We keep hearing from people who train at home, mostly in flats. They want one piece of kit for sissy squats, sit-ups and push-ups, and we don't have it. I'd like you to design a sissy squat bench: feet held down, calves held from behind, a padded bench to lie on for sit-ups, grips for push-ups and somewhere to hook elastic bands. Plan for 10,000 a year. It's at the cheaper end of the market, so cost counts at every step, but it mustn't feel wobbly.

It has to carry a 120 kg user in every exercise, with half as much again before anything bends for good. Short and tall people share it, so the calf support and the foot hold should each move up and down by at least 100 mm, in steps of 30 mm or less. That must work without tools, and no catch should need more than a 50 N pull. The pad should be at least 500 x 250 mm. It should lie flat, and also tip head-down by 15 degrees or more. With the pad flat, keep the whole thing within 1.2 m by 650 mm of floor, and under 22 kg so that one person can move it. It lives indoors, gets sweaty, and mustn't mark a wooden floor. This is for homes, not gyms.

It ships flat, and the buyer finishes it with hex keys and a spanner. We're an ordinary fitness equipment maker. In house or close by we have sheet and tube work, machining, welding, casting, coating, plastics and rubber moulding, woodwork and upholstery, plus the usual hardware catalogues.

## Design

**What a 120 kg user does to it**

Pad and footplate each take 1,200 N, and each push-up grip takes half of that, 600 N. In a squat the user leans back, so the calves push one support rearward while the feet push the other forward. I take 1,900 N on each, about 1.6 times body weight. That is an assumption, to be measured with users. Everything should take 1.5 times these loads without yielding.

**Holding feet and calves**

1. *Two posts on one spine.* The front post carries two rollers over the insteps, the rear post four behind the calves. The ankle axle and calf axles lie 150 mm apart front to back. With 77.5 mm rollers that leaves 73 mm for the shins.

2. *The calf post telescopes.* The alternative is a fixed post with a slider, as at the ankles. To hold the upper axle at its highest, 465 mm, it would have to stand about 500 mm tall at all times, some 95 mm above the flat pad. The telescoping post drops to 456 mm. It also carries the front of the bench, which saves a front leg.

3. *The ankle post stays fixed, with a slider.* It ends at 254 mm, well below the pad, so nothing is gained by telescoping it.

4. *Six holes at 24 mm give 120 mm on both posts.* A sprung plunger drops into the hole, and its M16 barrel then presses the post against its liner to take out the play. The user turns the grip back and pulls it 12 mm. The spring's rate is about 1.87 N/mm with 8.5 mm of preload, so the pull runs from 16 to 38 N.

**Keeping the raised post stiff**

5. *The mouth of the outer post.* Raised by 120 mm, the inner post has 69 mm left in the outer one. The mouth then takes 1,900 x 304.4 / 59.4 = 9.7 kN. That is why the outer post has a 3 mm wall and the other posts 2 mm. Alone, that wall would still keep a flare of about 0.2 mm at 1,900 N, so a 25 x 12 mm bar is welded across its back, flush with the mouth. At 1.5 times the load, 14.6 kN, the bar sees 7,300 N x 12.8 mm = 93 Nm, about 205 MPa beside the stop screw's thread, so it is S355. The guide bush sees about 21 MPa, at 1.5 times 32, which is near the yield of PP. It is PA6, which stands 40 or more even when moist, and so is the glide at the inner post's foot, which takes 7.8 kN.

6. *The inner post* is 38.1 mm square. At the mouth it sees 1,900 N x 241 mm = 458 Nm, through a section with a locking hole in front and the stop slot behind: about 183 MPa. With the 1.5 margin that is 275 MPa, too much for S235, so it is S355.

7. *A brace behind the post.* The post's foot sees 1,900 N x 432.4 mm = 822 Nm. Over the post's own 47.6 mm that would be a couple of 17 kN in the spine's 2 mm top wall. The brace's foot, 116 mm from the post's axis, brings it down to about 7 kN.

8. *Tipping.* The worst couple has the calf post highest and the ankle rollers lowest: 1,900 N x 367 mm = 697 Nm. With 1,200 N on the footplate, the rear stabiliser carries 1,083 N and the front one 117 N, so both stay down. That holds with the axles as fitted. In a spare pair of holes above them the lower one would stand at up to 543 mm and could lift the front, so the inner post has none; the calf range is 120 mm without them. The spine sees 1,083 N x 423 mm = 458 Nm at the brace's foot, about 175 MPa.

9. *Calf axles* are 25.4 x 3.2 mm tube. Half the load on each roller gives 950 N x 109.5 mm = 104 Nm, about 170 MPa at the tapped hole, so S355 again. The upper one is also the bench's hinge and can only go in once the bench is in place, so it can't be welded; the lower one is held the same way. One M8 bolt draws each axle onto the front edges of its holes. A spacer with 0.2 mm of gap lets the post's wall flex first, then makes the joint solid.

**A pad that lies flat and tips**

10. *A swinging leg, not a telescoping one.* The leg's pivot is 670 mm behind the hinge, so 15 degrees lowers it by about 172 mm. The leg is 272 mm from pivot to foot, and two telescoping tubes can lose half of that at best. Swinging the leg back does it, with a ring pin through a bracket that has holes at every 45 degrees. Raising the calf post by 120 mm draws the upright leg's foot 72 mm forward. With the pivot at 607 mm it would hit the rear saddle above the second calf height, and a foot perched there could slip under the user. At 670 mm it still clears the saddle's bolts by about 10 mm at the highest. For this the beam ends 27 mm behind the pad.

11. *The pin's lever is short, so the leg is thick.* With the bench lowest and the user 50 mm from the pad's rear end, the foot carries 851 N. The pin takes 851 x 261 / 25 = 8.9 kN. In the leg's 4 mm walls that is 8,900 / (2 x 4 x 8) = 139 MPa of bearing stress.

12. *The pad* is a 292 x 580 x 12 mm plywood board with 23 mm of foam under a sewn leather cover.

**Hands, feet and floor**

13. *Push-up handles* pass through both walls of the rear stabiliser and are welded to each. They point forward, so the hands load the frame between its two stabilisers. Root stress: 600 N x 98.5 mm / 474 mm³ = 125 MPa.

14. *The footplate* is 3.04 mm steel with raised lentils, carried by the spine and by a bearer under each end. All 1,200 N on one foot, mid-span, gives about 150 MPa.

15. *Two wire rings* on the front saddle take the bands.

**Making 10,000 a year**

- Straight tubes: stock sections, sawn and drilled in jigs. Handles: one draw bend.
- Mouth bar: flat steel, sawn, drilled and tapped.
- Saddles, fork and index bracket: progressive dies. Pad straps: a compound die. All want round corners, and holes clear of any bends.
- Footplate: turret punched and embossed.
- Frames: MIG welded in jigs, then powder coated with the threads plugged.
- Liners, bushes, knob grips and foot caps: injection moulded, with draft on all but the shallow hinge bushes.
- Knob barrels and bosses turned, plungers cold headed, axle spacers sintered.
- Rollers and cushion: moulded foam. Floor pads and backing: die cut.
- Bought: screws, nuts, washers, tube plugs, rivet nuts, tee nuts, staples, the pivot's shoulder screw and the ring pin.

**Putting it together**

1. Weld and coat the frames. Fit the rivet nuts, liners, hinge bushes, floor pads, grips and ankle rollers.
2. Build the pad: tee nuts, cushion, backing, cover, staples.
3. Bolt both stabilisers into the saddles.
4. Lower the footplate past the calf knob's boss and screw it down.
5. Drop the slider over the ankle post and screw in its knob.
6. Drop in the calf post, then the guide bush, stop screw and knob.
7. Put a spacer in through a side hole, pass the lower axle behind it and tighten its bolt.
8. Offer up the bench with its leg, and fit the upper axle the same way.
9. Screw on the pad, then push on the calf rollers.

**Check against the brief**

- *120 kg user:* met by calculation at the sections above for a single load, but missed over time at the ankle post's root (see the weak spots). The life of the spine's weld at the brace's foot, at 175 MPa, and of the handles' roots, at 125, has still to be worked out before release; to be tested, the handles' roots first.
- *Half as much again without a permanent bend:* met by calculation at the sections above, but at the footplate only with a sheet of full thickness. The inner post comes to 275 MPa of S355's 355, the bar at the outer post's mouth to 205, and the footplate, the closest, to 150 x 1.5 = 225 of S235's 235. A sheet 0.07 mm thinner uses that margin up, so the plate should be S355. Nor is the spine's top wall under the ankle post shown to hold: it takes 1.5 x 1,900 N x 185 mm / 38 mm = 13.9 kN, and the reinforcing plate must be sized for that. To be tested.
- *Height ranges:* met, 120 mm in 24 mm steps on both.
- *No tools, under 50 N:* met at both knobs if the other hand takes the weight off the plunger; the spring then asks 38 N at most. The ring pin needs no tool either, but its pull is to be tested.
- *Pad size:* met, 292 x 580 mm.
- *Flat, and 15 degrees down:* 17 degrees with the calf post low, 25 with it high. Flat is met only at the lowest calf height. Each step up adds about 2 degrees to the flattest setting, which is 11 at the highest.
- *Floor space:* met, 1,067 x 580 mm with the pad flat. Fully tipped, the foot reaches back to about 1,260 mm, more than the 1.2 m that you set for the flat pad.
- *Under 22 kg:* I aimed at 16.5 kg; the pieces add up to an estimated 18.5 kg. To be weighed.
- *Band hooks:* two rings, 18 mm inside, so the bands need a clip; the pull they bear is to be tested.
- *Sweat and floor:* coated, plated, blackened or stainless steel, rubber pads and plastic foot caps; marking to be tested, and so is sweat on the leather and on the blackened springs and spacers.
- *Hex keys and a spanner:* they fit every screw and nut, but a plain key doesn't show the 20 Nm that the axle bolts need. The box is to hold a key with a 120 mm arm, and the manual is to say to pull it 100 mm out with 200 N, as hard as lifting 20 kg; to be tested with buyers.
- *Ships flat:* only partly. Both fixed posts are welded to the spine, so that frame stays about 254 mm high. Do you accept that, or should the posts bolt on, at more cost and some risk of wobble?
- *Not wobbly:* to be tested.
- *Cost:* not costed.

Weak spots, all three still open:

- The posts run with 0.2 mm a side at the tightest point of their liners, about 0.12 once coated. That limits rocking but may bind on an oversize tube. The PA6 glide also grows by about 0.6% as it takes up moisture from room air: 20.6 mm x 0.006 = 0.12 mm a side, the whole gap. So its mould is sized for the moist part; in damper air it may still bind, which is to be tested. First the liners' gap must be reworked to suit the tubes' size limits.
- In a hard squat the guide bush's crush ribs flatten by up to 0.25 mm. The knob's clamp takes up that play only when it is tightened again, so the bush needs solid lands at its back in place of ribs.
- The weld at the ankle post's root has an estimated life of 34,000 full-load squats in the top hole. At 100 a day that is 340 days, and a break would drop the user backwards. The post needs a thicker wall and a reinforcing plate under it, with the life recalculated and cycle-tested.

Open points:

- The model that follows still shows the ankle post's root without its thicker wall and plate, the footplate in S235, the liners' gap not yet reworked and the guide bush with ribs at its back; these changes hold up release.
- So does the shipping height, until you have answered: bolted posts would change the frame.

design.py (build123d, millimetres) builds the pieces and their assembly, and ends with product, the parts list, where each made piece names the folder of its shop programs. Its other words: bodies: what moves as one, the first standing still; joins: how the copies of a body hold; joints: a tree, each at 0 in the pose drawn; after: joints that move first; holds_by: the pair that keeps a setting, or hand, or load; stops: copies that meet at the end of a range; springs: their two ends; order: each copy with the way it comes from, and how far; show: about six seconds of the product at work; comes_out: pulls right out; slack: loose by nature, but captive; carries: the load of its use; yearly: how many are made in a year; spec: the ratings, loads, sizes and flows of such a product. Part 1 of 2:

FILE: design.py
"""Sissy squat bench with a tilting sit-up pad and push-up handles. The footplate end is the front (-y)."""
from math import acos, asin, atan2, ceil, cos, degrees, hypot, radians, sin, tan

from build123d import *

INCH = 25.4
UP, DOWN = (Align.CENTER, Align.CENTER, Align.MIN), (Align.CENTER, Align.CENTER, Align.MAX)
SIDES = (-1, 1)

# Stock
WALL, HEAVY_WALL, TUBE_R = 1.5, 2, 3  # tube walls (heavy: spine, ankle and inner post, slider, beam) and corner radius
OUTER_WALL, OUTER_R = 3, 4.5  # the outer post, whose open mouth bears the raised inner one
BASE_W, BASE_H = 1.875 * INCH, 1.125 * INCH
POST, SLEEVE = 1.5 * INCH, 1.875 * INCH
SHEET, BEND_R = 3.42, 3
BOLT_HOLE, WASHER_T, SPRING_WASHER_T = 9, 1.6, 2  # ISO 273 hole, ISO 7089 and DIN 127 washers for M8
PLUG_HEAD, PLUG_DEEP, PLUG_CROWN = 3, 13, 2

# Base
FLOOR_PAD_L, FLOOR_PAD_W, FLOOR_PAD_T, FLOOR_PAD_R, FLOOR_PAD_INSET = 90, 40, 4, 2, 2
BASE_Z, DECK = FLOOR_PAD_T + BASE_H / 2, FLOOR_PAD_T + BASE_H
FRONT_Y, FRONT_L, REAR_Y, REAR_L = 23, 426, 879, 574
SADDLE_L, SADDLE_W, SADDLE_H, SADDLE_R = 112, BASE_W + 0.8 + 2 * SHEET, 31, 3
SADDLE_BOLT_X, SADDLE_BOLT_Z = 45, SHEET + BASE_H / 2
SPINE_Y, SPINE_L = FRONT_Y + SADDLE_W / 2, REAR_Y - FRONT_Y - SADDLE_W
RING_R, RING_WIRE, RING_ARC, RING_LEAN, RING_X = 11, 4, 356, 35, 2.5
RING_TURN = 12  # the wire's ends lie just beside the point that stands on the saddle
BRACE_W, BRACE_H, BRACE_REACH, VENT = 1.125 * INCH, 1.25 * INCH, 92, 4
BRACE_L = hypot(BRACE_REACH, BRACE_REACH)
HANDLE_D, HANDLE_X, HANDLE_H, HANDLE_L, HANDLE_R = 0.875 * INCH, 253, 110, 152, 45
HANDLE_IN, HANDLE_HOLE = BASE_H, 57 / 64 * INCH  # the handle passes through the stabiliser and is welded to both walls
BEAD_ROOM, BEAD_X = 30, HANDLE_X - (REAR_L - FLOOR_PAD_L) / 2 + FLOOR_PAD_INSET  # a hole in the floor pad clears the lower weld
GRIP_D, GRIP_BORE, GRIP_L = 30, 21, 107

# Footplate
PLATE_W, PLATE_L, PLATE_T, PLATE_R, PLATE_Y = 360, 172, 3.04, 3, 215
NOTCH_W, NOTCH_L = 48, 47
PLATE_SCREW_YS = (-12, 60)
RIVET_NUT_HOLE, RIVET_NUT_HEAD, DIMPLE_D = 11, 0.6, 17  # the plate is dimpled over the heads of two M8 rivet nuts
TREAD_PITCH, TREAD_L, TREAD_W, TREAD_H = 47, 21, 3.2, 1.2
TREADS = [  # x, y, angle; the notch and the screws have plain land round them
    (i * TREAD_PITCH / 2, j * TREAD_PITCH / 2, 45 if i % 2 else -45)
    for i in range(-7, 8) for j in range(-3, 4)
    if (i + j) % 2 and (i, j) not in [(0, -3), (-1, -2), (1, -2), (0, -1), (0, 3)]
]
BEARER_W, BEARER_L = 0.875 * INCH, 164
BEARER_X = PLATE_W / 2 - BEARER_W / 2 - 1
BEARER_PAD_L, BEARER_PAD_W = 160, 18

# Posts and slides
HOLE_PITCH, HOLE_COUNT, LOCK_HOLE, BARREL_HOLE = 24, 6, 10.5, 17
ANKLE_Y, ANKLE_TOP, ANKLE_Z = 153, 254, 170
ANKLE_HOLE_ZS = [ANKLE_Z + (2 - k) * HOLE_PITCH for k in range(HOLE_COUNT)]
SLIDER_UP, SLIDER_DOWN = 35, 33  # from the knob to the slider's ends
CALF_Y, OUTER_TOP, INNER_TOP, CALF_KNOB_Z = 340, 228, 451, 200
CALF_HOLE_ZS = [CALF_KNOB_Z - k * HOLE_PITCH for k in range(HOLE_COUNT)]
CALF_TRAVEL = (HOLE_COUNT - 1) * HOLE_PITCH
OVERRUN = 2  # the post runs past its end holes, so that the plunger always finds them
STOP_D, STOP_DROP, STOP_SLOT_W = 6, 13, 7.5  # an M6 screw in the outer post's back runs in a slot of the inner post
STOP_Z, STOP_WASHER_T = OUTER_TOP - STOP_DROP, 1.6  # DIN 127 washer
MOUTH_BAR_H, MOUTH_BAR_T = 25, 12  # stiffens the outer post's back at its mouth, and is tapped for the stop screw
STOP_SLOT_L = CALF_TRAVEL + STOP_D + 3 * OVERRUN
STOP_SLOT_Z = STOP_Z + STOP_D / 2 + 2 * OVERRUN - STOP_SLOT_L / 2

# Liners: a rim on the tube's end and a sleeve inside it, whose crush ribs take up its play in the tube
DRAFT = 0.5
LINER_GAP, LINER_PLAY, THIN_RIM, CAP_RIM, SKIRT, SKIRT_W = 0.2, 0.25, 4, 3, 7, 51  # gap to the post, play in the tube: a side
CRUSH_R, CRUSH_PITCH = 1, 22
LINER_WALL = (SLEEVE - POST) / 2 - HEAVY_WALL - LINER_GAP
LUG_D, LUG_HOLE, LUG_CATCH, LUG_END = 7, 8, 0.8, 4.5
TONGUE_W, TONGUE_T, TONGUE_L, SLIT = 10, 1.5, 12, 2.5
TOP_LUG, BOTTOM_LUG = 22, 18
BUSH_L, BUSH_HOLE = 19, 7
GLIDE_W, GLIDE_SKIRT = SLEEVE - 2 * (OUTER_WALL + LINER_GAP), 8
INNER_FOOT = DECK + THIN_RIM + OVERRUN

# Rollers
AXLE_D, AXLE_L, AXLE_HOLE, AXLE_BOLT_HOLE, AXLE_PITCH = INCH, 348, 26, 8.5, 78
AXLE_WALL, AXLE_THREAD = 3.2, 8  # a calf axle is tapped M8 through both walls
# Its bolt draws it onto the front edges of the post's holes, so all their play lies behind it. The post's front wall is the spring
# of this seat: it gives by the spacer's gap, and then wall, spacer and axle are clamped solid
AXLE_HOLE_Y = (AXLE_HOLE - AXLE_D) / 2
SPACER_L, SPACER_W, SPACER_H, SPACER_GAP = 31, 16, 5.5, 0.2
AXLE_ZS = [267 + k * AXLE_PITCH for k in range(2)]  # no spare holes above: a squat from there could lift the front
ANKLE_AXLE_Y = ANKLE_Y + SLEEVE / 2 + AXLE_D / 2
ROLLER_D, ROLLER_BORE, ROLLER_L, ROLLER_EDGE = 77.5, 24, 135, 5
ROLLER_X = AXLE_L / 2 + PLUG_HEAD - ROLLER_L / 2
GROOVES, GROOVE_PITCH, GROOVE_DEEP, GROOVE_ROOT, GROOVE_ANGLE = 9, 13, 2.5, 1.3, 50

# Pull knob, measured outward from the face of the post that it clamps
THREAD_D, THREAD_PITCH = 16, 1.5  # M16 x 1.5
BOSS_D, BOSS_L, BOSS_Z, BREAK = 0.875 * INCH, THREAD_D, (SLEEVE - POST) / 2, 0.5
NOSE_BREAK, THREAD_L, RELIEF_D, HEX_Z, HEX_AF, BARREL_L = 1, 21, 13.6, 24, 0.6875 * INCH, 40
PIN_D, PIN_OUT, PIN_IN, PIN_NOSE, STROKE = 9.8, 11, 7, 0.8, 12  # the pin still spans the post's wall with the knob five turns out
STEM_D, STEM_END, PIN_BORE, SPRING_BORE, STEM_BORE = 5, 50.5, 10, 8, 5.5
SPRING_D, SPRING_WIRE, SPRING_COILS, SPRING_L, SPRING_FREE = 7.4, 0.9, 13, 29, 37.5
KNOB_START, KNOB_HEAD_Z, KNOB_END, KNOB_D, KNOB_NECK_D, KNOB_WALL = 23, 47, 54, 38, 24, 2.5
KNOB_RIBS, KNOB_RIB_W, KNOB_TAIL_D = 14, 2, 31
HUB_D, HUB_BORE, HUB_DEEP = 10, 4.9, 11

# Bench
HINGE_Z, BEAM_END = AXLE_ZS[1], 1053  # the beam's fork hinges on the upper calf axle
HINGE_BORE, HINGE_FLANGE_D, HINGE_FLANGE_T = 26.1, 35, 1.5  # a nylon bush in each cheek, its flange against the post
FORK_W, FORK_R, FORK_REACH, FORK_HOLE = POST + 0.7 + 2 * (HINGE_FLANGE_T + SHEET), 22, 43, 28.6
BEAM_Y = CALF_Y + FORK_REACH
STRAP_L, STRAP_W, STRAP_T, STRAP_R, STRAP_YS, STRAP_SCREW_X = 200, 50, 4.76, 6, (545, 875), 85
INDEX_T, INDEX_BEND_R, INDEX_R, INDEX_DROP, INDEX_ARC = 4.76, 7, 35, 32, 25
INDEX_HOLE, INDEX_PITCH = 8.3, 45  # 8.15 once coated
# The two forward holes stow the leg, and the bottom one holds it upright. Raising the post draws the foot forward,
# so the leg stands far enough back for its foot to clear the rear saddle's bolts at every calf height
INDEX_ANGLES = [k * INDEX_PITCH for k in range(-2, 3)]
PIVOT_D, PIVOT_L, PIVOT_HOLE, PIVOT_WASHER_T = 10, 50, 10.3, 1.6  # ISO 7379 shoulder screw, ISO 7092 washer under its head
INDEX_W = PIVOT_L - PIVOT_WASHER_T
LEG_Y, LEG_H, LEG_OVER = 1010, 1.25 * INCH, 18
LEG_WALL, LEG_R = 4, 6
PIVOT_Z = HINGE_Z - POST / 2 - INDEX_DROP
FOOT_D, FOOT_L, CAP_AF, CAP_L, CAP_END, CAP_BORE = 1.375 * INCH, 312, 43, 34, 4, 33.8
LEG_L = PIVOT_Z - CAP_AF / 2  # foot's axis to pivot

# Pad, measured up from the board's underside
BOARD_W, BOARD_L, BOARD_T, BOARD_R, BOARD_Y = 292, 580, 12, 42, 739  # plywood inside the pad
PAD_H, PAD_EDGE, COVER_T = 35, 6, 1
SEAM_LAP = 10  # all seams are lapped and top-stitched
BACKING_T, WRAP, STAPLE_INSET, STAPLE_PITCH = 1, 20, 11, 46
STAPLES = [(s * (BOARD_W / 2 - STAPLE_INSET), k * STAPLE_PITCH, 90) for s in SIDES for k in range(-5, 6)]
STAPLES += [((k + 0.5) * STAPLE_PITCH, s * (BOARD_L / 2 - STAPLE_INSET), 0) for s in SIDES for k in range(-2, 2)]
STAPLES += [(i * (BOARD_W / 2 - BOARD_R + (BOARD_R - STAPLE_INSET) * cos(radians(a))), j * (BOARD_L / 2 - BOARD_R + (BOARD_R - STAPLE_INSET) * sin(radians(a))), 90 - i * j * a)
            for i in SIDES for j in SIDES for a in (20, 70)]
BOARD_Z = HINGE_Z + POST / 2 + STRAP_T + BACKING_T
PAD_SCREWS = [(s * STRAP_SCREW_X, y - BOARD_Y) for y in STRAP_YS for s in SIDES]
TEE_HOLE, TEE_SEAT, TEE_T = 10, 23, 1.5  # hole and flange seat for an M8 x 11 tee nut


def box_tube(plane, w, h, length, wall=WALL, r=TUBE_R):
    with BuildPart() as tube:
        with BuildSketch(plane):
            RectangleRounded(w, h, r)
            RectangleRounded(w - 2 * wall, h - 2 * wall, r - wall, mode=Mode.SUBTRACT)
        extrude(amount=length)
    return tube.part


def round_tube(d, bore, length):
    """Along x, about its middle."""
    with BuildPart() as tube:
        with BuildSketch(Plane.YZ):
            Circle(d / 2)
            Circle(bore / 2, mode=Mode.SUBTRACT)
        extrude(amount=length / 2, both=True)
    return tube.part


def channel(length, width, height, corner, sheet=SHEET, bend_r=BEND_R):
    """A U of sheet along x, its web on z = 0, the cheeks' corners rounded."""
    with BuildPart() as u:
        with BuildSketch(Plane.YZ):
            with Locations((0, height)):
                RectangleRounded(width, 2 * height, bend_r + sheet)
                RectangleRounded(width - 2 * sheet, 2 * (height - sheet), bend_r, mode=Mode.SUBTRACT)
        extrude(amount=length / 2, both=True)
        with BuildSketch(Plane.XZ):
            if 2 * corner < length:
                RectangleRounded(length, 2 * height, corner)
            else:
                SlotOverall(2 * height, length, rotation=90)
        extrude(amount=width, both=True, mode=Mode.INTERSECT)
    return u.part


def flat_pad(length, width):
    with BuildPart() as pad:
        with BuildSketch():
            RectangleRounded(length, width, FLOOR_PAD_R)
        extrude(amount=FLOOR_PAD_T)
    return pad.part


# ---- Base
def make_spine():
    with BuildPart() as spine:
        add(box_tube(Plane.ZX, BASE_H, BASE_W, SPINE_L, HEAVY_WALL))
        with Locations(*[(0, PLATE_Y + y - SPINE_Y, BASE_H / 2) for y in PLATE_SCREW_YS]):
            Hole(RIVET_NUT_HOLE / 2, 2 * HEAVY_WALL)
    return spine.part


def make_saddle():
    with BuildPart() as saddle:
        add(channel(SADDLE_L, SADDLE_W, SADDLE_H, SADDLE_R))
        with Locations(Plane.XZ), Locations(*[(s * SADDLE_BOLT_X, SADDLE_BOLT_Z) for s in SIDES]):
            Hole(BOLT_HOLE / 2)
    return saddle.part


def stabiliser(length):
    with BuildPart() as tube:
        add(box_tube(Plane.YZ.offset(-length / 2), BASE_W, BASE_H, length))
        with Locations(Plane.XZ), GridLocations(2 * SADDLE_BOLT_X, 0, 2, 1):
            Hole(BOLT_HOLE / 2)
    return tube.part


def make_front_stabiliser():
    return stabiliser(FRONT_L)


def make_rear_stabiliser():
    with BuildPart() as tube:
        add(stabiliser(REAR_L))
        with GridLocations(2 * HANDLE_X, 0, 2, 1):
            Hole(HANDLE_HOLE / 2)
    return tube.part


def make_band_ring():
    with BuildPart() as ring:
        with BuildSketch(Plane.XZ), Locations((RING_R, 0)):
            Circle(RING_WIRE / 2)
        revolve(axis=Axis.Z, revolution_arc=RING_ARC)  # the ends meet in the weld
    return ring.part


def make_brace():
    with BuildPart() as brace:
        add(box_tube(Plane.XY.offset(-BRACE_H), BRACE_W, BRACE_H, BRACE_L + 2 * BRACE_H))
        split(bisect_by=Plane((0, 0, 0), z_dir=(0, 1, 1)))
        split(bisect_by=Plane((0, 0, BRACE_L), z_dir=(0, 1, -1)))
        with Locations(Location((0, -BRACE_H / 2, BRACE_L / 2), (90, 0, 0))):
            Hole(VENT / 2, 2 * WALL)  # vent for welding
    return brace.part


def make_handle():
    with BuildPart() as handle:
        with BuildLine(Plane.YZ):
            FilletPolyline((0, -HANDLE_IN), (0, HANDLE_H), (-HANDLE_L, HANDLE_H), radius=HANDLE_R)
        with BuildSketch(Plane.XY.offset(-HANDLE_IN)):
            Circle(HANDLE_D / 2)
            Circle(HANDLE_D / 2 - WALL, mode=Mode.SUBTRACT)
        sweep()
    return handle.part


def make_handle_grip():
    return round_tube(GRIP_D, GRIP_BORE, GRIP_L)


def make_floor_pad():
    with BuildPart() as pad:
        add(flat_pad(FLOOR_PAD_L, FLOOR_PAD_W))
        with Locations((BEAD_X, 0)):
            Hole(BEAD_ROOM / 2)
    return pad.part


# ---- Footplate
def make_tread_plate():
    with BuildPart() as rib:
        with BuildSketch():
            SlotOverall(TREAD_L + 2 * TREAD_H, TREAD_W + 2 * TREAD_H)
        extrude(amount=TREAD_H, taper=45)
    with BuildPart() as plate:
        with BuildSketch() as outline:
            Rectangle(PLATE_W, PLATE_L)
            with Locations((0, -PLATE_L / 2)):
                Rectangle(NOTCH_W, 2 * NOTCH_L, mode=Mode.SUBTRACT)
            fillet(outline.vertices(), PLATE_R)
        extrude(amount=PLATE_T)
        for z, mode in ((PLATE_T, Mode.ADD), (0, Mode.SUBTRACT)):  # pressed up from below
            with Locations(*[Location((x, y, z), angle) for x, y, angle in TREADS]):
                add(rib.part, mode=mode)
            with Locations(*[(0, y, z) for y in PLATE_SCREW_YS]):
                Cone(DIMPLE_D / 2 + RIVET_NUT_HEAD, DIMPLE_D / 2, RIVET_NUT_HEAD, align=UP, mode=mode)
        with Locations(*[(0, y) for y in PLATE_SCREW_YS]):
            Hole(BOLT_HOLE / 2)
    return plate.part


def make_bearer():
    return box_tube(Plane.ZX.offset(-BEARER_L / 2), BASE_H, BEARER_W, BEARER_L)


def make_bearer_pad():
    return flat_pad(BEARER_PAD_L, BEARER_PAD_W)


# ---- Posts
def front_holes(size, heights):
    return [Location((0, -size / 2, z), (90, 0, 0)) for z in heights]


def cross_holes(heights, y=0):
    return [Location((0, y, z), (0, 90, 0)) for z in heights]


def make_ankle_post():
    with BuildPart() as post:
        add(box_tube(Plane.XY.offset(DECK), POST, POST, ANKLE_TOP - DECK, HEAVY_WALL))
        with Locations(*front_holes(POST, ANKLE_HOLE_ZS)):
            Hole(LOCK_HOLE / 2, 2 * HEAVY_WALL)
    return post.part


def make_slider():
    with BuildPart() as slider:
        add(box_tube(Plane.XY.offset(-SLIDER_DOWN), SLEEVE, SLEEVE, SLIDER_DOWN + SLIDER_UP, HEAVY_WALL))
        with Locations(*front_holes(SLEEVE, [0])):
            Hole(BARREL_HOLE / 2, 2 * HEAVY_WALL)
        with Locations(*cross_holes([SLIDER_UP - TOP_LUG, BOTTOM_LUG - SLIDER_DOWN])):
            Hole(LUG_HOLE / 2)
    return slider.part


def make_outer_post():
    with BuildPart() as post:
        add(box_tube(Plane.XY.offset(DECK), SLEEVE, SLEEVE, OUTER_TOP - DECK, OUTER_WALL, OUTER_R))
        with Locations(*front_holes(SLEEVE, [CALF_KNOB_Z])):
            Hole(BARREL_HOLE / 2, 2 * OUTER_WALL)
        with Locations(Location((0, SLEEVE / 2, STOP_Z), (-90, 0, 0))):
            Hole(BUSH_HOLE / 2, 2 * OUTER_WALL)  # for the stop screw
    return post.part


def make_mouth_bar():
    """Its origin lies on the stop screw's axis, its top level with the post's mouth."""
    with BuildPart() as bar:
        with Locations((0, MOUTH_BAR_H / 2 - STOP_DROP, 0)):
            Box(SLEEVE, MOUTH_BAR_H, MOUTH_BAR_T, align=UP)
        chamfer(bar.edges().group_by(Axis.Z)[-1], BREAK)
        Hole(STOP_D / 2)
    return bar.part


def make_inner_post():
    with BuildPart() as post:
        add(box_tube(Plane.XY.offset(INNER_FOOT), POST, POST, INNER_TOP - INNER_FOOT, HEAVY_WALL))
        with Locations(*front_holes(POST, CALF_HOLE_ZS)):
            Hole(LOCK_HOLE / 2, 2 * HEAVY_WALL)
        with Locations(*cross_holes(AXLE_ZS, AXLE_HOLE_Y)):
            Hole(AXLE_HOLE / 2)
        with Locations(*front_holes(POST, AXLE_ZS)):
            Hole(AXLE_BOLT_HOLE / 2)
        with Locations(*cross_holes([INNER_FOOT + TOP_LUG])):
            Hole(LUG_HOLE / 2)  # for the glide's lugs
        with BuildSketch(Plane.XZ), Locations((0, STOP_SLOT_Z)):
            SlotOverall(STOP_SLOT_L, STOP_SLOT_W, rotation=90)
        extrude(amount=-POST, mode=Mode.SUBTRACT)
    return post.part


def sleeve_face(tube, depth, wall=HEAVY_WALL):
    """Half the width of a liner's sleeve at that depth in its tube."""
    return tube / 2 - wall - LINER_PLAY - depth * tan(radians(DRAFT))


def liner(tube, rim_w, rim_t, skirt, deep, wall=HEAVY_WALL):
    """Sits in a square tube that ends at z = 0 and runs down."""
    outer, bore = 2 * sleeve_face(tube, 0, wall), tube - 2 * (HEAVY_WALL + LINER_WALL)
    with BuildPart() as part:
        with BuildSketch(Plane.XY.offset(-skirt)):
            RectangleRounded(rim_w, rim_w, TUBE_R + 1)
        extrude(amount=skirt + rim_t, taper=DRAFT)
        fillet(part.edges().group_by(Axis.Z)[-1], 1.2)
        if skirt:
            with BuildSketch():
                RectangleRounded(tube + 2 * LINER_PLAY, tube + 2 * LINER_PLAY, TUBE_R)
            extrude(amount=-skirt, taper=-DRAFT, mode=Mode.SUBTRACT)
        with BuildSketch():
            RectangleRounded(outer, outer, TUBE_R)
        extrude(amount=-deep, taper=DRAFT)
        with PolarLocations(tube / 2 - wall - CRUSH_R, 4), GridLocations(0, CRUSH_PITCH, 1, 2):
            Cone(CRUSH_R - deep * tan(radians(DRAFT)), CRUSH_R, deep, align=DOWN)
        with BuildSketch(Plane.XY.offset(rim_t)):
            RectangleRounded(bore, bore, 2)
        extrude(amount=-deep - rim_t, taper=-DRAFT, mode=Mode.SUBTRACT)
    return part.part


def lug_window(tube, lug):
    """The room above a lug, through which the mould forms its catch."""
    with BuildPart() as window:
        with BuildSketch(Plane.XY.offset(-lug)), Locations((sleeve_face(tube, lug) - 0.1, 0)):
            Rectangle(8, LUG_D + 0.4, align=(Align.MIN, Align.CENTER))
        extrude(amount=lug + THIN_RIM + 1, taper=-DRAFT)
    return window.part

def snap_liner(tube, rim_w, rim_t, skirt, lug):
    """A liner with a lug on a springy tongue at each side."""
    face, tip = sleeve_face(tube, lug), tube / 2 - HEAVY_WALL + LUG_CATCH
    with BuildPart() as relief:  # frees the tongue and thins it
        with BuildSketch(Plane.XY.offset(TONGUE_L - lug)):
            with Locations((face, 0)):
                Rectangle(8, TONGUE_W + 2 * SLIT)
            with Locations((face - TONGUE_T, 0)):
                Rectangle(8, TONGUE_W, align=(Align.MIN, Align.CENTER), mode=Mode.SUBTRACT)
        extrude(amount=-TONGUE_L - LUG_END - 1, taper=-DRAFT)
    with BuildPart() as button:
        with BuildSketch(Plane.YZ.offset(face - 0.5)), Locations((0, -lug)):
            Circle(LUG_D / 2)
        extrude(amount=tip - face + 0.5)
        split(bisect_by=Plane((tip, 0, -lug), z_dir=(-LUG_D / 2, 0, tip - face)))  # lead-in
    with BuildPart() as part:
        add(liner(tube, rim_w, rim_t, skirt, lug + LUG_END))
        with PolarLocations(0, 2):
            add(relief.part, mode=Mode.SUBTRACT)
            add(lug_window(tube, lug), mode=Mode.SUBTRACT)
            add(button.part)
    return part.part


def make_top_liner():
    return snap_liner(SLEEVE, SKIRT_W, CAP_RIM, SKIRT, TOP_LUG)


def make_bottom_liner():
    return snap_liner(SLEEVE, SLEEVE, THIN_RIM, 0, BOTTOM_LUG)


def make_post_glide():  # guides the inner post's foot
    return snap_liner(POST, GLIDE_W, THIN_RIM, GLIDE_SKIRT, TOP_LUG)

def make_guide_bush():
    with BuildPart() as bush:
        add(liner(SLEEVE, SLEEVE, CAP_RIM, 0, BUSH_L, OUTER_WALL))
        with Locations(Location((0, SLEEVE / 2, -STOP_DROP), (-90, 0, 0))):
            Hole(BUSH_HOLE / 2, SLEEVE / 2)  # the stop screw keeps it in
    return bush.part


# ---- Rollers
def make_ankle_axle():
    return round_tube(AXLE_D, AXLE_D - 2 * AXLE_WALL, AXLE_L)


def make_calf_axle():
    with BuildPart() as axle:
        add(make_ankle_axle())
        with Locations(Plane.XZ):
            Hole(AXLE_THREAD / 2)
    return axle.part


def make_axle_spacer():  # lies across the inside of the post's front wall and cradles the axle
    with BuildPart() as spacer:
        with BuildSketch():
            RectangleRounded(SPACER_L, SPACER_W, 1)
        extrude(amount=SPACER_H)
        with Locations(*cross_holes([POST / 2 - HEAVY_WALL - SPACER_GAP])):
            Cylinder(AXLE_D / 2, SPACER_L, mode=Mode.SUBTRACT)
        Hole(AXLE_BOLT_HOLE / 2)
    return spacer.part


def make_roller():
    root = GROOVE_ROOT / 2
    mouth = root + GROOVE_DEEP * tan(radians(GROOVE_ANGLE / 2))
    with BuildPart() as roller:
        with BuildSketch() as section:
            with Locations((0, ROLLER_BORE / 2)):
                Rectangle(ROLLER_L, (ROLLER_D - ROLLER_BORE) / 2, align=(Align.CENTER, Align.MIN))
            fillet(section.vertices().group_by(Axis.Y)[-1], ROLLER_EDGE)
            with Locations((0, ROLLER_D / 2 - GROOVE_DEEP)), GridLocations(GROOVE_PITCH, 0, GROOVES, 1):
                Polygon((-root, 0), (root, 0), (mouth, GROOVE_DEEP), (-mouth, GROOVE_DEEP), align=None, mode=Mode.SUBTRACT)
        revolve(axis=Axis.X)
    return roller.part


# ---- Pull knob
def make_knob_boss():
    with BuildPart() as boss:
        Cylinder(BOSS_D / 2, BOSS_L, align=UP)
        chamfer(boss.edges().sort_by(Axis.Z)[-1], BREAK)
        Hole(THREAD_D / 2)
    return boss.part


def make_knob_barrel():
    with BuildPart() as barrel:
        Cylinder(THREAD_D / 2, THREAD_L, align=UP)
        chamfer(barrel.edges().sort_by(Axis.Z)[0], NOSE_BREAK)
        Cylinder(RELIEF_D / 2, HEX_Z, align=UP)
        with BuildSketch(Plane.XY.offset(HEX_Z)):
            RegularPolygon(HEX_AF / 2, 6, major_radius=False)
        extrude(amount=BARREL_L - HEX_Z)
        Hole(PIN_BORE / 2, PIN_IN + STROKE)  # its floor ends the pull
        Hole(SPRING_BORE / 2, PIN_IN + SPRING_L)
        Hole(STEM_BORE / 2)
    return barrel.part


def make_knob_plunger():
    with BuildPart() as plunger:
        with Locations((0, 0, -PIN_OUT)):
            Cylinder(PIN_D / 2, PIN_OUT + PIN_IN, align=UP)
        chamfer(plunger.edges().sort_by(Axis.Z)[0], PIN_NOSE)
        Cylinder(STEM_D / 2, STEM_END, align=UP)  # knurled where the grip is pressed on
        chamfer(plunger.edges().sort_by(Axis.Z)[-1], BREAK)
    return plunger.part


def make_knob_spring():
    with BuildPart() as spring:
        Cylinder(SPRING_D / 2, SPRING_L, align=UP)
        Hole(SPRING_D / 2 - SPRING_WIRE)
    return spring.part


def make_knob_grip():
    r, roof = KNOB_D / 2, KNOB_END - KNOB_WALL
    with BuildPart() as rib:
        for reach, width, z in ((KNOB_TAIL_D / 2, KNOB_RIB_W, KNOB_START), (r - 0.5, KNOB_RIB_W + 0.6, roof)):
            with BuildSketch(Plane.XY.offset(z)):
                RectangleRounded(reach, width, 0.6, align=(Align.MIN, Align.CENTER))
        loft()
        split(bisect_by=Plane.YZ.offset(KNOB_NECK_D / 2 - 1))
    with BuildPart() as grip:
        with BuildSketch(Plane.XZ):  # the head, cored from behind
            Polygon((0, roof), (r - KNOB_WALL - 0.1, roof), (r - KNOB_WALL, KNOB_HEAD_Z), (r, KNOB_HEAD_Z),
                    (r - 0.1, KNOB_END - 1.2), (r - 3.3, KNOB_END), (0, KNOB_END), align=None)
        revolve(axis=Axis.Z)
        with Locations((0, 0, KNOB_START)):
            Cone(KNOB_NECK_D / 2, KNOB_NECK_D / 2 + 0.6, roof - KNOB_START, align=UP)
        with PolarLocations(0, KNOB_RIBS):
            add(rib.part)
        with BuildSketch(Plane.XY.offset(roof)):  # slides on the barrel's hexagon and turns it
            RegularPolygon(HEX_AF / 2 + 0.15, 6, major_radius=False)
        extrude(amount=KNOB_START - roof, taper=-DRAFT, mode=Mode.SUBTRACT)
        with Locations((0, 0, BARREL_L)):
            Cone(HUB_D / 2, HUB_D / 2 + 0.2, roof - BARREL_L, align=UP)
            Hole(HUB_BORE / 2, HUB_DEEP)
    return grip.part


# ---- Bench
def make_fork():
    with BuildPart() as fork:
        add(channel(2 * FORK_R, FORK_W, FORK_REACH + FORK_R, FORK_R))
        with Locations(Plane.XZ), Locations((0, FORK_REACH)):
            Hole(FORK_HOLE / 2)
    return fork.part


def make_hinge_bush():
    with BuildPart() as bush:
        Cylinder(HINGE_FLANGE_D / 2, HINGE_FLANGE_T, align=UP)
        Cylinder(FORK_HOLE / 2 + 0.02, SHEET, align=DOWN)
        chamfer(bush.edges().sort_by(Axis.Z)[0], BREAK)
        Hole(HINGE_BORE / 2)
    return bush.part


def make_beam():
    return box_tube(Plane.ZX, POST, POST, BEAM_END - BEAM_Y, HEAVY_WALL)


def make_pad_strap():
    with BuildPart() as strap:
        with BuildSketch():
            RectangleRounded(STRAP_L, STRAP_W, STRAP_R)
            with GridLocations(2 * STRAP_SCREW_X, 0, 2, 1):
                Circle(BOLT_HOLE / 2, mode=Mode.SUBTRACT)
        extrude(amount=STRAP_T)
    return strap.part


def index_place(angle):
    """Where the ring pin stands in a cheek when the leg is swung back by that angle."""
    return -INDEX_ARC * sin(radians(angle)), INDEX_DROP + INDEX_ARC * cos(radians(angle))


def make_index_bracket():  # one web joins the two index plates
    with BuildPart() as bracket:
        add(channel(2 * INDEX_R, INDEX_W, INDEX_DROP + INDEX_R, INDEX_R, INDEX_T, INDEX_BEND_R))
        with BuildSketch(Plane.XZ):
            with Locations((0, INDEX_DROP)):
                Circle(PIVOT_HOLE / 2)
            with Locations(*map(index_place, INDEX_ANGLES)):
                Circle(INDEX_HOLE / 2)
        extrude(amount=INDEX_W, both=True, mode=Mode.SUBTRACT)
    return bracket.part


def make_leg():
    with BuildPart() as leg:
        add(box_tube(Plane.XY.offset(FOOT_D / 4), POST, LEG_H, LEG_L + LEG_OVER - FOOT_D / 4, LEG_WALL, LEG_R))
        with Locations(*cross_holes([0])):
            Hole(FOOT_D / 2)  # coped to the foot tube
        with Locations(*cross_holes([LEG_L])):
            Hole(PIVOT_HOLE / 2)
        with Locations(*cross_holes([LEG_L - INDEX_ARC])):
            Hole(INDEX_HOLE / 2)
    return leg.part


def make_foot_tube():
    return round_tube(FOOT_D, FOOT_D - 2 * WALL, FOOT_L)


def make_foot_cap():
    with BuildPart() as cap:
        with BuildSketch(Plane.XY.offset(CAP_END - CAP_L)):
            RegularPolygon(CAP_AF / 2, 8, major_radius=False, rotation=22.5)
        extrude(amount=CAP_L, taper=DRAFT)
        chamfer(cap.edges().group_by(Axis.Z)[-1], 1.5)
        with BuildSketch():
            Circle(CAP_BORE / 2)
        extrude(amount=CAP_END - CAP_L, taper=-DRAFT, mode=Mode.SUBTRACT)
        with Locations((0, 0, CAP_END)):
            Cone(15, 16, 1, align=DOWN, mode=Mode.SUBTRACT)
    return cap.part


# ---- Pad
def pad_block(grow, bottom, top, edge=0):
    """The board's outline, grown all round, between two heights; edge rounds its top."""
    with BuildPart() as block:
        with BuildSketch(Plane.XY.offset(bottom)):
            RectangleRounded(BOARD_W + 2 * grow, BOARD_L + 2 * grow, BOARD_R + grow)
        extrude(amount=top - bottom)
        if edge:
            fillet(block.edges().group_by(Axis.Z)[-1], edge)
    return block.part


def make_board():
    with BuildPart() as board:
        add(pad_block(0, 0, BOARD_T))
        with Locations(*[(x, y, BOARD_T) for x, y in PAD_SCREWS]):
            CounterBoreHole(TEE_HOLE / 2, TEE_SEAT / 2, TEE_T)
    return board.part


def make_cushion():
    return pad_block(-COVER_T, BOARD_T, PAD_H, PAD_EDGE)


def make_backing():
    with BuildPart() as cloth:
        add(pad_block(0, -BACKING_T, 0))
        with Locations(*PAD_SCREWS):
            Hole(TEE_HOLE / 2)
    return cloth.part


def make_cover_top():
    """Drawn down over the cushion's rim; its allowance lies inside the bands."""
    hem = PAD_H - PAD_EDGE - SEAM_LAP
    with BuildPart() as panel:
        add(pad_block(0, hem, PAD_H + COVER_T, PAD_EDGE + COVER_T))
        add(pad_block(-COVER_T, hem, PAD_H, PAD_EDGE), mode=Mode.SUBTRACT)
    return panel.part


def make_cover_band():
    """Runs round half the pad and laps over the other band; its hem is gathered under the board, round the corners too."""
    bottom, top, front = -BACKING_T - COVER_T, PAD_H - PAD_EDGE, -BOARD_L / 2 - COVER_T
    with BuildPart() as band:
        add(pad_block(COVER_T, bottom, top))
        fillet(band.edges().group_by(Axis.Z)[0], 2 * COVER_T)
        add(pad_block(0, -BACKING_T, top), mode=Mode.SUBTRACT)
        fillet(band.faces().filter_by(Plane.XY).sort_by(Axis.Z)[1].edges(), COVER_T)
        add(pad_block(-WRAP, bottom, top), mode=Mode.SUBTRACT)
        split(bisect_by=Plane.YZ)
        with BuildSketch(Plane.XY.offset(bottom)), Locations((0, front)):
            Polygon((-SEAM_LAP, 0), (-SEAM_LAP, -COVER_T), (0, -COVER_T), (COVER_T, 0), align=None)
        extrude(amount=top - bottom)
    return band.part


# ---- Bought parts
def make_plug(w, h=None, wall=WALL, crown=0):
    """Plug in a tube that ends at z = 0, its ribs squeezed to the bore; round if it has one size."""
    with BuildPart() as plug:
        ribs = [(wall, -PLUG_DEEP * k / 3, 1, Mode.ADD) for k in (1, 2, 3)]
        for inset, z, height, mode in [(0, 0, PLUG_HEAD, Mode.ADD), (wall + 1, -PLUG_DEEP, PLUG_DEEP, Mode.ADD), *ribs,
                                       (wall + 2.6, -PLUG_DEEP, PLUG_DEEP, Mode.SUBTRACT)]:
            with BuildSketch(Plane.XY.offset(z)):
                if h:
                    RectangleRounded(w - 2 * inset, h - 2 * inset, max(TUBE_R - inset, 0.5))
                else:
                    Circle(w / 2 - inset)
            extrude(amount=height, mode=mode)
        fillet(plug.edges().group_by(Axis.Z)[-1], 1.5 if h else 2.5)
        if crown:
            for size, z in ((w - 4, PLUG_HEAD), (w / 4, PLUG_HEAD + crown)):
                with BuildSketch(Plane.XY.offset(z)):
                    RectangleRounded(size, size, TUBE_R)
            loft()
    return plug.part


def make_screw(d, length):
    """ISO 7380 button head."""
    head_r, head_h, key = 0.875 * d, 0.55 * d, {6: 4, 8: 5}[d]
    with BuildPart() as screw:
        with BuildSketch(Plane.XZ):
            with BuildLine():
                Polyline((0.45 * d, head_h), (0, head_h), (0, -length), (d / 2, -length), (d / 2, 0), (head_r, 0), (head_r, 0.1 * d))
                RadiusArc((0.45 * d, head_h), (head_r, 0.1 * d), d)
            make_face()
        revolve(axis=Axis.Z)
        with BuildSketch(Plane.XY.offset(head_h)):
            RegularPolygon(key / 2, 6, major_radius=False)
        extrude(amount=-0.35 * d, mode=Mode.SUBTRACT)
    return screw.part


def make_pivot_bolt():
    """ISO 7379, 10 x 50, M8; the shoulder ends at z = 0."""
    with BuildPart() as screw:
        with Locations((0, 0, PIVOT_L)):
            Cylinder(8, 7, align=UP)
        chamfer(screw.edges().sort_by(Axis.Z)[-1], 0.6)
        with BuildSketch(Plane.XY.offset(PIVOT_L + 7)):
            RegularPolygon(5 / 2, 6, major_radius=False)
        extrude(amount=-4.2, mode=Mode.SUBTRACT)
        Cylinder(PIVOT_D / 2, PIVOT_L, align=UP)
        Cylinder(4, 13, align=DOWN)
        chamfer(screw.edges().sort_by(Axis.Z)[0], 0.75)
    return screw.part


def make_lock_nut(d, flats, hexagon, height):
    """ISO 7040."""
    with BuildPart() as nut:
        with BuildSketch():
            RegularPolygon(flats / 2, 6, major_radius=False)
        extrude(amount=hexagon)
        Cylinder(flats / 2 - 0.4, height, align=UP)
        fillet(nut.edges().sort_by(Axis.Z)[-1], 1)
        Hole(d / 2)
    return nut.part


def make_washer(bore, d, thickness):
    with BuildPart() as washer:
        Cylinder(d / 2, thickness, align=UP)
        Hole(bore / 2)
    return washer.part


def make_spring_washer(d, section, thickness):
    """DIN 127 B, pressed flat."""
    with BuildPart() as washer:
        add(make_washer(d - 2 * section, d, thickness))
        with Locations(Location((d / 2, 0, thickness / 2), (30, 0, 0))):
            Box(d / 2, 0.4, 4 * thickness, mode=Mode.SUBTRACT)
    return washer.part


def make_rivet_nut():  # swollen to its hole; the collar that folds behind the wall is left off
    with BuildPart() as nut:
        Cylinder(6, RIVET_NUT_HEAD, align=UP)
        Cylinder(RIVET_NUT_HOLE / 2, 16.4, align=DOWN)
        Hole(4.5, 8.4)
        Hole(4)
    return nut.part


def make_tee_nut():
    with BuildPart() as nut:
        Cylinder(TEE_SEAT / 2 - 0.5, TEE_T, align=UP)
        Cylinder(TEE_HOLE / 2, 9.5, align=DOWN)  # the barrel's ribs, which bite into the wood, are left off
        Hole(4)
    return nut.part


def make_staple():
    with BuildPart() as staple:
        with Locations((0, 0, 0.65)):
            Box(12.8, 0.95, 8, align=DOWN)
        Box(11.5, 0.95, 8, align=DOWN, mode=Mode.SUBTRACT)
    return staple.part


DETENT_PIN_D = 8  # pin diameter
DETENT_PIN_GRIP = 50  # grip length, shoulder to ball
DETENT_PIN_TIP = 8.5  # length past the grip
DETENT_PIN_BALL = 3  # ball diameter
DETENT_PIN_OUT = 0.65  # how far the ball stands out
DETENT_PIN_SHOULDER = 12  # shoulder diameter
DETENT_PIN_ST = 2.5  # shoulder thickness
DETENT_PIN_TAB = 9  # height of the flattened end above the shoulder
DETENT_PIN_TT = 4  # thickness of the flattened end
DETENT_PIN_EYE = 2.8  # hole for the ring
DETENT_PIN_WIRE = 1.8  # ring wire
DETENT_PIN_RING = 25  # ring, outer diameter


def make_detent_pin_pin():
    with BuildPart() as pin:
        Cylinder(DETENT_PIN_D / 2, DETENT_PIN_ST + DETENT_PIN_TAB, align=UP)
        fillet(pin.edges().sort_by(Axis.Z)[-1], 0.8)
        with Locations((DETENT_PIN_TT / 2 + DETENT_PIN_D, 0, DETENT_PIN_ST), (-DETENT_PIN_TT / 2 - DETENT_PIN_D, 0, DETENT_PIN_ST)):  # flats at the end
            Box(2 * DETENT_PIN_D, 2 * DETENT_PIN_D, DETENT_PIN_TAB, align=UP, mode=Mode.SUBTRACT)
        with Locations(Location((0, 0, DETENT_PIN_ST + DETENT_PIN_TAB - DETENT_PIN_EYE / 2 - 1.5), (0, 90, 0))):
            Cylinder(DETENT_PIN_EYE / 2, 2 * DETENT_PIN_D, mode=Mode.SUBTRACT)
        Cylinder(DETENT_PIN_SHOULDER / 2, DETENT_PIN_ST, align=UP)
        chamfer(pin.edges().filter_by(GeomType.CIRCLE).group_by(SortBy.RADIUS)[-1], 0.3)
        Cylinder(DETENT_PIN_D / 2, DETENT_PIN_GRIP + DETENT_PIN_TIP, align=DOWN)
        chamfer(pin.edges().sort_by(Axis.Z)[0], 0.15 * DETENT_PIN_D)
        with Locations((DETENT_PIN_D / 2 + DETENT_PIN_OUT - DETENT_PIN_BALL / 2, 0, -DETENT_PIN_GRIP - DETENT_PIN_BALL / 2)):
            Sphere(DETENT_PIN_BALL / 2)
    return pin.part


def make_detent_pin_ring():
    with BuildPart() as ring:
        middle = DETENT_PIN_ST + DETENT_PIN_TAB - DETENT_PIN_EYE / 2 - 1.5 + (DETENT_PIN_RING - DETENT_PIN_WIRE) / 2
        with Locations(Location((0, 0, middle), (90, 0, 0))):
            Torus((DETENT_PIN_RING - DETENT_PIN_WIRE) / 2, DETENT_PIN_WIRE / 2)
    return ring.part


# ---- Places
def facing(direction, x, y, z):
    """A place whose z axis looks along the direction; its x axis lies level."""
    return Plane((x, y, z), x_dir=(0, 1, 0) if direction[0] else (1, 0, 0), z_dir=direction).location


LEFT, RIGHT, FRONT, BACK, ABOVE, BELOW = (-1, 0, 0), (1, 0, 0), (0, -1, 0), (0, 1, 0), (0, 0, 1), (0, 0, -1)
STABILISERS = [(FRONT_Y, FRONT_L), (REAR_Y, REAR_L)]
AXLES = [(ANKLE_AXLE_Y, ANKLE_Z), (CALF_Y, AXLE_ZS[0]), (CALF_Y, HINGE_Z)]
KNOBS = [facing(FRONT, 0, ANKLE_Y - POST / 2, ANKLE_Z), facing(FRONT, 0, CALF_Y - POST / 2, CALF_KNOB_Z)]
SADDLE_BOLTS = [facing((0, out, 0), s * SADDLE_BOLT_X, y + out * SADDLE_W / 2, BASE_Z) for y, out in ((FRONT_Y, -1), (REAR_Y, 1)) for s in SIDES]
AXLE_SEATS = [facing(FRONT, 0, CALF_Y - POST / 2, z) for z in AXLE_ZS[:2]]
NUT_SEATS = [p * Pos(0, 0, -SADDLE_W) * Rot(180, 0, 0) for p in SADDLE_BOLTS] + [facing(RIGHT, INDEX_W / 2, LEG_Y, PIVOT_Z)]
PLATE_SEATS = [Pos(0, PLATE_Y + y, DECK + RIVET_NUT_HEAD + PLATE_T) for y in PLATE_SCREW_YS]
PAD = Pos(0, BOARD_Y, BOARD_Z)
PAD_SEATS = [PAD * facing(BELOW, x, y, -BACKING_T - STRAP_T) for x, y in PAD_SCREWS]
STOP = facing(BACK, 0, CALF_Y + SLEEVE / 2, STOP_Z)
PIN_AT = (-INDEX_W / 2, LEG_Y, PIVOT_Z - INDEX_ARC)
PIN_EYE = DETENT_PIN_ST + DETENT_PIN_TAB - DETENT_PIN_EYE / 2 - 1.5

if __name__ == "__main__":
    saddle, band_ring, handle, handle_grip, floor_pad = make_saddle(), make_band_ring(), make_handle(), make_handle_grip(), make_floor_pad()
    bearer, bearer_pad, calf_axle, roller, strap, foot_cap = make_bearer(), make_bearer_pad(), make_calf_axle(), make_roller(), make_pad_strap(), make_foot_cap()
    boss, barrel, plunger, spring, knob_grip = make_knob_boss(), make_knob_barrel(), make_knob_plunger(), make_knob_spring(), make_knob_grip()
    base_plug, bearer_plug, post_plug = make_plug(BASE_W, BASE_H), make_plug(BEARER_W, BASE_H), make_plug(POST, POST, HEAVY_WALL, PLUG_CROWN)
    axle_plug, handle_plug, rivet_nut, tee_nut, staple = make_plug(AXLE_D, wall=AXLE_WALL), make_plug(HANDLE_D), make_rivet_nut(), make_tee_nut(), make_staple()

    saddle_bolt, axle_bolt, plate_screw, pad_screw = make_screw(8, 70), make_screw(8, 40), make_screw(8, 25), make_screw(8, 20)
    washer, nut, on_washer = make_washer(8.4, 16, WASHER_T), make_lock_nut(8, 13, 6.8, 9.2), Pos(0, 0, WASHER_T)
    spring_washer, on_both_washers = make_spring_washer(14.8, 3, SPRING_WASHER_T), Pos(0, 0, WASHER_T + SPRING_WASHER_T)
    cover_band, hinge_bush, axle_spacer = make_cover_band(), make_hinge_bush(), make_axle_spacer()
    assembly = Compound(children=[
        Pos(0, SPINE_Y, BASE_Z) * make_spine(),  # Spine-1
        *[facing(BELOW, 0, y, DECK + SHEET) * saddle for y, _ in STABILISERS],  # Saddle
        *[Pos(s * RING_X, FRONT_Y, DECK + SHEET + RING_WIRE / 2) * Rot(0, 90 + s * RING_LEAN, 0) * Pos(-RING_R, 0, 0) * Rot(0, 0, RING_TURN) * band_ring for s in SIDES],  # Band ring
        Pos(0, ANKLE_Y, 0) * make_ankle_post(),  # Ankle post-1
        Pos(0, CALF_Y, 0) * make_outer_post(),  # Outer post-1

        Pos(0, CALF_Y + SLEEVE / 2 + BRACE_REACH, DECK) * Rot(45, 0, 0) * make_brace(),  # Brace-1
        *[Pos(0, PLATE_Y + y, DECK) * rivet_nut for y in PLATE_SCREW_YS],  # Rivet nut
        Pos(0, FRONT_Y, BASE_Z) * make_front_stabiliser(),  # Front stabiliser-1
        Pos(0, REAR_Y, BASE_Z) * make_rear_stabiliser(),  # Rear stabiliser-1
        *[facing((s, 0, 0), s * length / 2, y, BASE_Z) * base_plug for y, length in STABILISERS for s in SIDES],  # Base plug
        *[Location((s * ((length - FLOOR_PAD_L) / 2 - FLOOR_PAD_INSET), y, 0), 90 - 90 * s) * floor_pad for y, length in STABILISERS for s in SIDES],  # Floor pad
        *[Pos(s * HANDLE_X, REAR_Y, DECK) * handle for s in SIDES],  # Handle
        *[Pos(s * HANDLE_X, REAR_Y - HANDLE_L + GRIP_L / 2, DECK + HANDLE_H) * Rot(0, 0, 90) * handle_grip for s in SIDES],  # Handle grip
        *[facing(FRONT, s * HANDLE_X, REAR_Y - HANDLE_L, DECK + HANDLE_H) * handle_plug for s in SIDES],  # Handle plug
        Pos(0, PLATE_Y, DECK) * make_tread_plate(),  # Tread plate-1
        *[Pos(s * BEARER_X, PLATE_Y, BASE_Z) * bearer for s in SIDES],  # Bearer
        *[facing((0, e, 0), s * BEARER_X, PLATE_Y + e * BEARER_L / 2, BASE_Z) * bearer_plug for s in SIDES for e in SIDES],  # Bearer plug
        *[Location((s * BEARER_X, PLATE_Y, 0), 90) * bearer_pad for s in SIDES],  # Bearer pad
        Pos(0, ANKLE_Y, ANKLE_Z) * make_slider(),  # Slider-1
        Pos(0, ANKLE_Y, ANKLE_Z + SLIDER_UP) * make_top_liner(),  # Top liner-1
        facing(BELOW, 0, ANKLE_Y, ANKLE_Z - SLIDER_DOWN) * make_bottom_liner(),  # Bottom liner-1
        Pos(0, ANKLE_AXLE_Y, ANKLE_Z) * make_ankle_axle(),  # Ankle axle-1
        Pos(0, CALF_Y, OUTER_TOP) * make_guide_bush(),  # Guide bush-1
        Pos(0, CALF_Y, 0) * make_inner_post(),  # Inner post-1
        facing(BELOW, 0, CALF_Y, INNER_FOOT) * make_post_glide(),  # Post glide-1
        *[p * post_plug for p in (Pos(0, ANKLE_Y, ANKLE_TOP), Pos(0, CALF_Y, INNER_TOP), facing(BACK, 0, BEAM_END, HINGE_Z))],  # Post plug
        *[Pos(0, y, z) * calf_axle for y, z in AXLES[1:]],  # Calf axle
        *[facing(BACK, 0, y - POST / 2 + HEAVY_WALL + SPACER_GAP, z) * axle_spacer for y, z in AXLES[1:]],  # Axle spacer
        *[Pos(s * ROLLER_X, y, z) * roller for y, z in AXLES for s in SIDES],  # Roller
        *[facing((s, 0, 0), s * AXLE_L / 2, y, z) * axle_plug for y, z in AXLES for s in SIDES],  # Axle plug
        *[p * Pos(0, 0, BOSS_Z) * boss for p in KNOBS],  # Knob boss
        *[p * barrel for p in KNOBS],  # Knob barrel
        *[p * plunger for p in KNOBS],  # Knob plunger
        *[p * Pos(0, 0, PIN_IN) * spring for p in KNOBS],  # Knob spring
        *[p * knob_grip for p in KNOBS],  # Knob grip
        Pos(0, BEAM_Y, HINGE_Z) * make_beam(),  # Beam-1
        facing(FRONT, 0, BEAM_Y, HINGE_Z) * Rot(0, 0, 90) * make_fork(),  # Fork-1
        *[facing((-s, 0, 0), s * (FORK_W / 2 - SHEET), CALF_Y, HINGE_Z) * hinge_bush for s in SIDES],  # Hinge bush
        *[Pos(0, y, HINGE_Z + POST / 2) * strap for y in STRAP_YS],  # Pad strap
        facing(BELOW, 0, LEG_Y, HINGE_Z - POST / 2) * Rot(0, 0, 90) * make_index_bracket(),  # Index bracket-1
        Pos(0, LEG_Y, CAP_AF / 2) * make_leg(),  # Leg-1
        Pos(0, LEG_Y, CAP_AF / 2) * make_foot_tube(),  # Foot tube-1
        *[facing((s, 0, 0), s * FOOT_L / 2, LEG_Y, CAP_AF / 2) * foot_cap for s in SIDES],  # Foot cap
        facing(LEFT, *PIN_AT) * make_detent_pin_pin(),  # Ring pin-1
        facing(LEFT, *PIN_AT) * Pos(0, 0, PIN_EYE) * Rot(-90, 0, 0) * Pos(0, 0, -PIN_EYE) * make_detent_pin_ring(),  # Pull ring-1
        PAD * make_board(),  # Board-1
        PAD * make_cushion(),  # Cushion-1
        PAD * make_backing(),  # Backing-1
        PAD * make_cover_top(),  # Cover top-1
        *[PAD * Rot(0, 0, turn) * cover_band for turn in (0, 180)],  # Cover band
        *[PAD * Pos(x, y, BOARD_T - TEE_T) * tee_nut for x, y in PAD_SCREWS],  # Tee nut
        *[PAD * facing(BELOW, x, y, -BACKING_T - COVER_T) * Rot(0, 0, turn) * staple for x, y, turn in STAPLES],  # Staple
        *[p * saddle_bolt for p in SADDLE_BOLTS],  # Saddle bolt
        *[p * on_both_washers * axle_bolt for p in AXLE_SEATS],  # Axle bolt
        *[p * on_both_washers * plate_screw for p in PLATE_SEATS],  # Plate screw
        *[p * on_both_washers * pad_screw for p in PAD_SEATS],  # Pad screw
        *[p * washer for p in NUT_SEATS + PLATE_SEATS + PAD_SEATS + AXLE_SEATS],  # Washer
        *[p * on_washer * nut for p in NUT_SEATS],  # Lock nut
        *[p * on_washer * spring_washer for p in PLATE_SEATS + PAD_SEATS + AXLE_SEATS],  # Spring washer
        STOP * make_mouth_bar(),  # Mouth bar-1
        STOP * Pos(0, 0, MOUTH_BAR_T) * make_spring_washer(11.8, 2.5, STOP_WASHER_T),  # Stop washer-1
        STOP * Pos(0, 0, MOUTH_BAR_T + STOP_WASHER_T) * make_screw(STOP_D, 25),  # Stop screw-1
        facing(LEFT, INDEX_W / 2, LEG_Y, PIVOT_Z) * make_pivot_bolt(),  # Pivot bolt-1
        facing(LEFT, -INDEX_W / 2, LEG_Y, PIVOT_Z) * make_washer(10.5, 18, PIVOT_WASHER_T),  # Pivot washer-1
    ])


# ---- Product
def copies(name, *numbers):
    return [f"{name}-{n}" for n in numbers or [1]]


def firsts(*names):
    return [f"{name}-1" for name in names]


def made(material, finish, *names, **more):
    return {name: {"folder": name.lower().replace(" ", "_"), "material": material, "finish": finish, **more} for name in names}


def plug(size, grams, wall="1 to 2.5"):
    return {"bought": f"ribbed tube plug for tube {size}, wall {wall}", "material": "polyethylene", "finish": "#1c1c1c plastic", "grams": grams}


def thread(male, d, pitch, start, end):
    return [{"male": male, "d": d, "pitch": pitch, "from": [0, 0, start], "to": [0, 0, end]}]


def joined(kind, first, others):
    return [[first, other, kind] for other in others]


def paired(kind, these, those):
    return [[a, b, kind] for a, b in zip(these, those)]


def put(names, way=None, travel=40):
    names = [names] if isinstance(names, str) else names
    return {"put": names, "from": way, "travel": travel} if way else {"put": names}


def both_ends(left, right, travel, ways=(LEFT, RIGHT)):
    return [put(left, ways[0], travel), put(right, ways[1], travel)]


def group(name, *steps):
    return {"group": name, "steps": list(steps)}


def knob_group(name, n):
    return group(name, put(f"Knob barrel-{n}"), put(f"Knob spring-{n}", BACK, 40), put(f"Knob plunger-{n}", BACK, 55), put(f"Knob grip-{n}", FRONT, 35))


def axle_steps(n):
    """The spacer goes in by a side hole, and hangs on the bolt's tip while the axle is passed behind it."""
    return [{"put": [f"Axle spacer-{n}"], "path": [[0, AXLE_D / 2, 0], [AXLE_L, 0, 0]]}, put(f"Calf axle-{n}", RIGHT, 210),
            put(f"Washer-{11 + n}", FRONT), put(f"Spring washer-{6 + n}", FRONT), put(f"Axle bolt-{n}", FRONT)]


def knob_joints(name, on, n):
    at = KNOBS[n - 1].position
    return [
        {"name": f"{name} clamp", "type": "screw", "on": on, "moves": f"{name} barrel", "at": at, "axis": FRONT, "pitch": THREAD_PITCH, "range": [0, UNSCREWED], "comes_out": True},
        {"name": f"{name} pull", "type": "slide", "on": f"{name} barrel", "moves": f"{name} knob", "at": at, "axis": FRONT, "range": [0, STROKE]},
    ]


def meets(a, b, c):
    """The angle t at which a cos t - b sin t = c."""
    return degrees(acos(c / hypot(a, b)) - atan2(b, a))


def standing(swing, lift=0):
    """The bench's tilt at which its foot stands on the floor, for a swing of the leg and a lift of the calf post."""
    down, back = HINGE_Z - PIVOT_Z + LEG_L * cos(radians(swing)), LEG_Y - CALF_Y + LEG_L * sin(radians(swing))
    return -meets(-down, back, CAP_AF / 2 + 1.6 - HINGE_Z - lift)


BENCH_DOWN, BENCH_UP = standing(90, CALF_TRAVEL), meets(FORK_REACH - SHEET, FORK_R, POST / 2)  # up, the fork's web meets the post
LEG_FOLDED = -90 - degrees(asin((INDEX_DROP - FOOT_D / 2) / LEG_L))  # the foot meets the beam
LEG_OUT = 90 + meets(INDEX_DROP - INDEX_T, INDEX_R, LEG_H / 2 + 0.3)  # the leg meets the bracket's bends
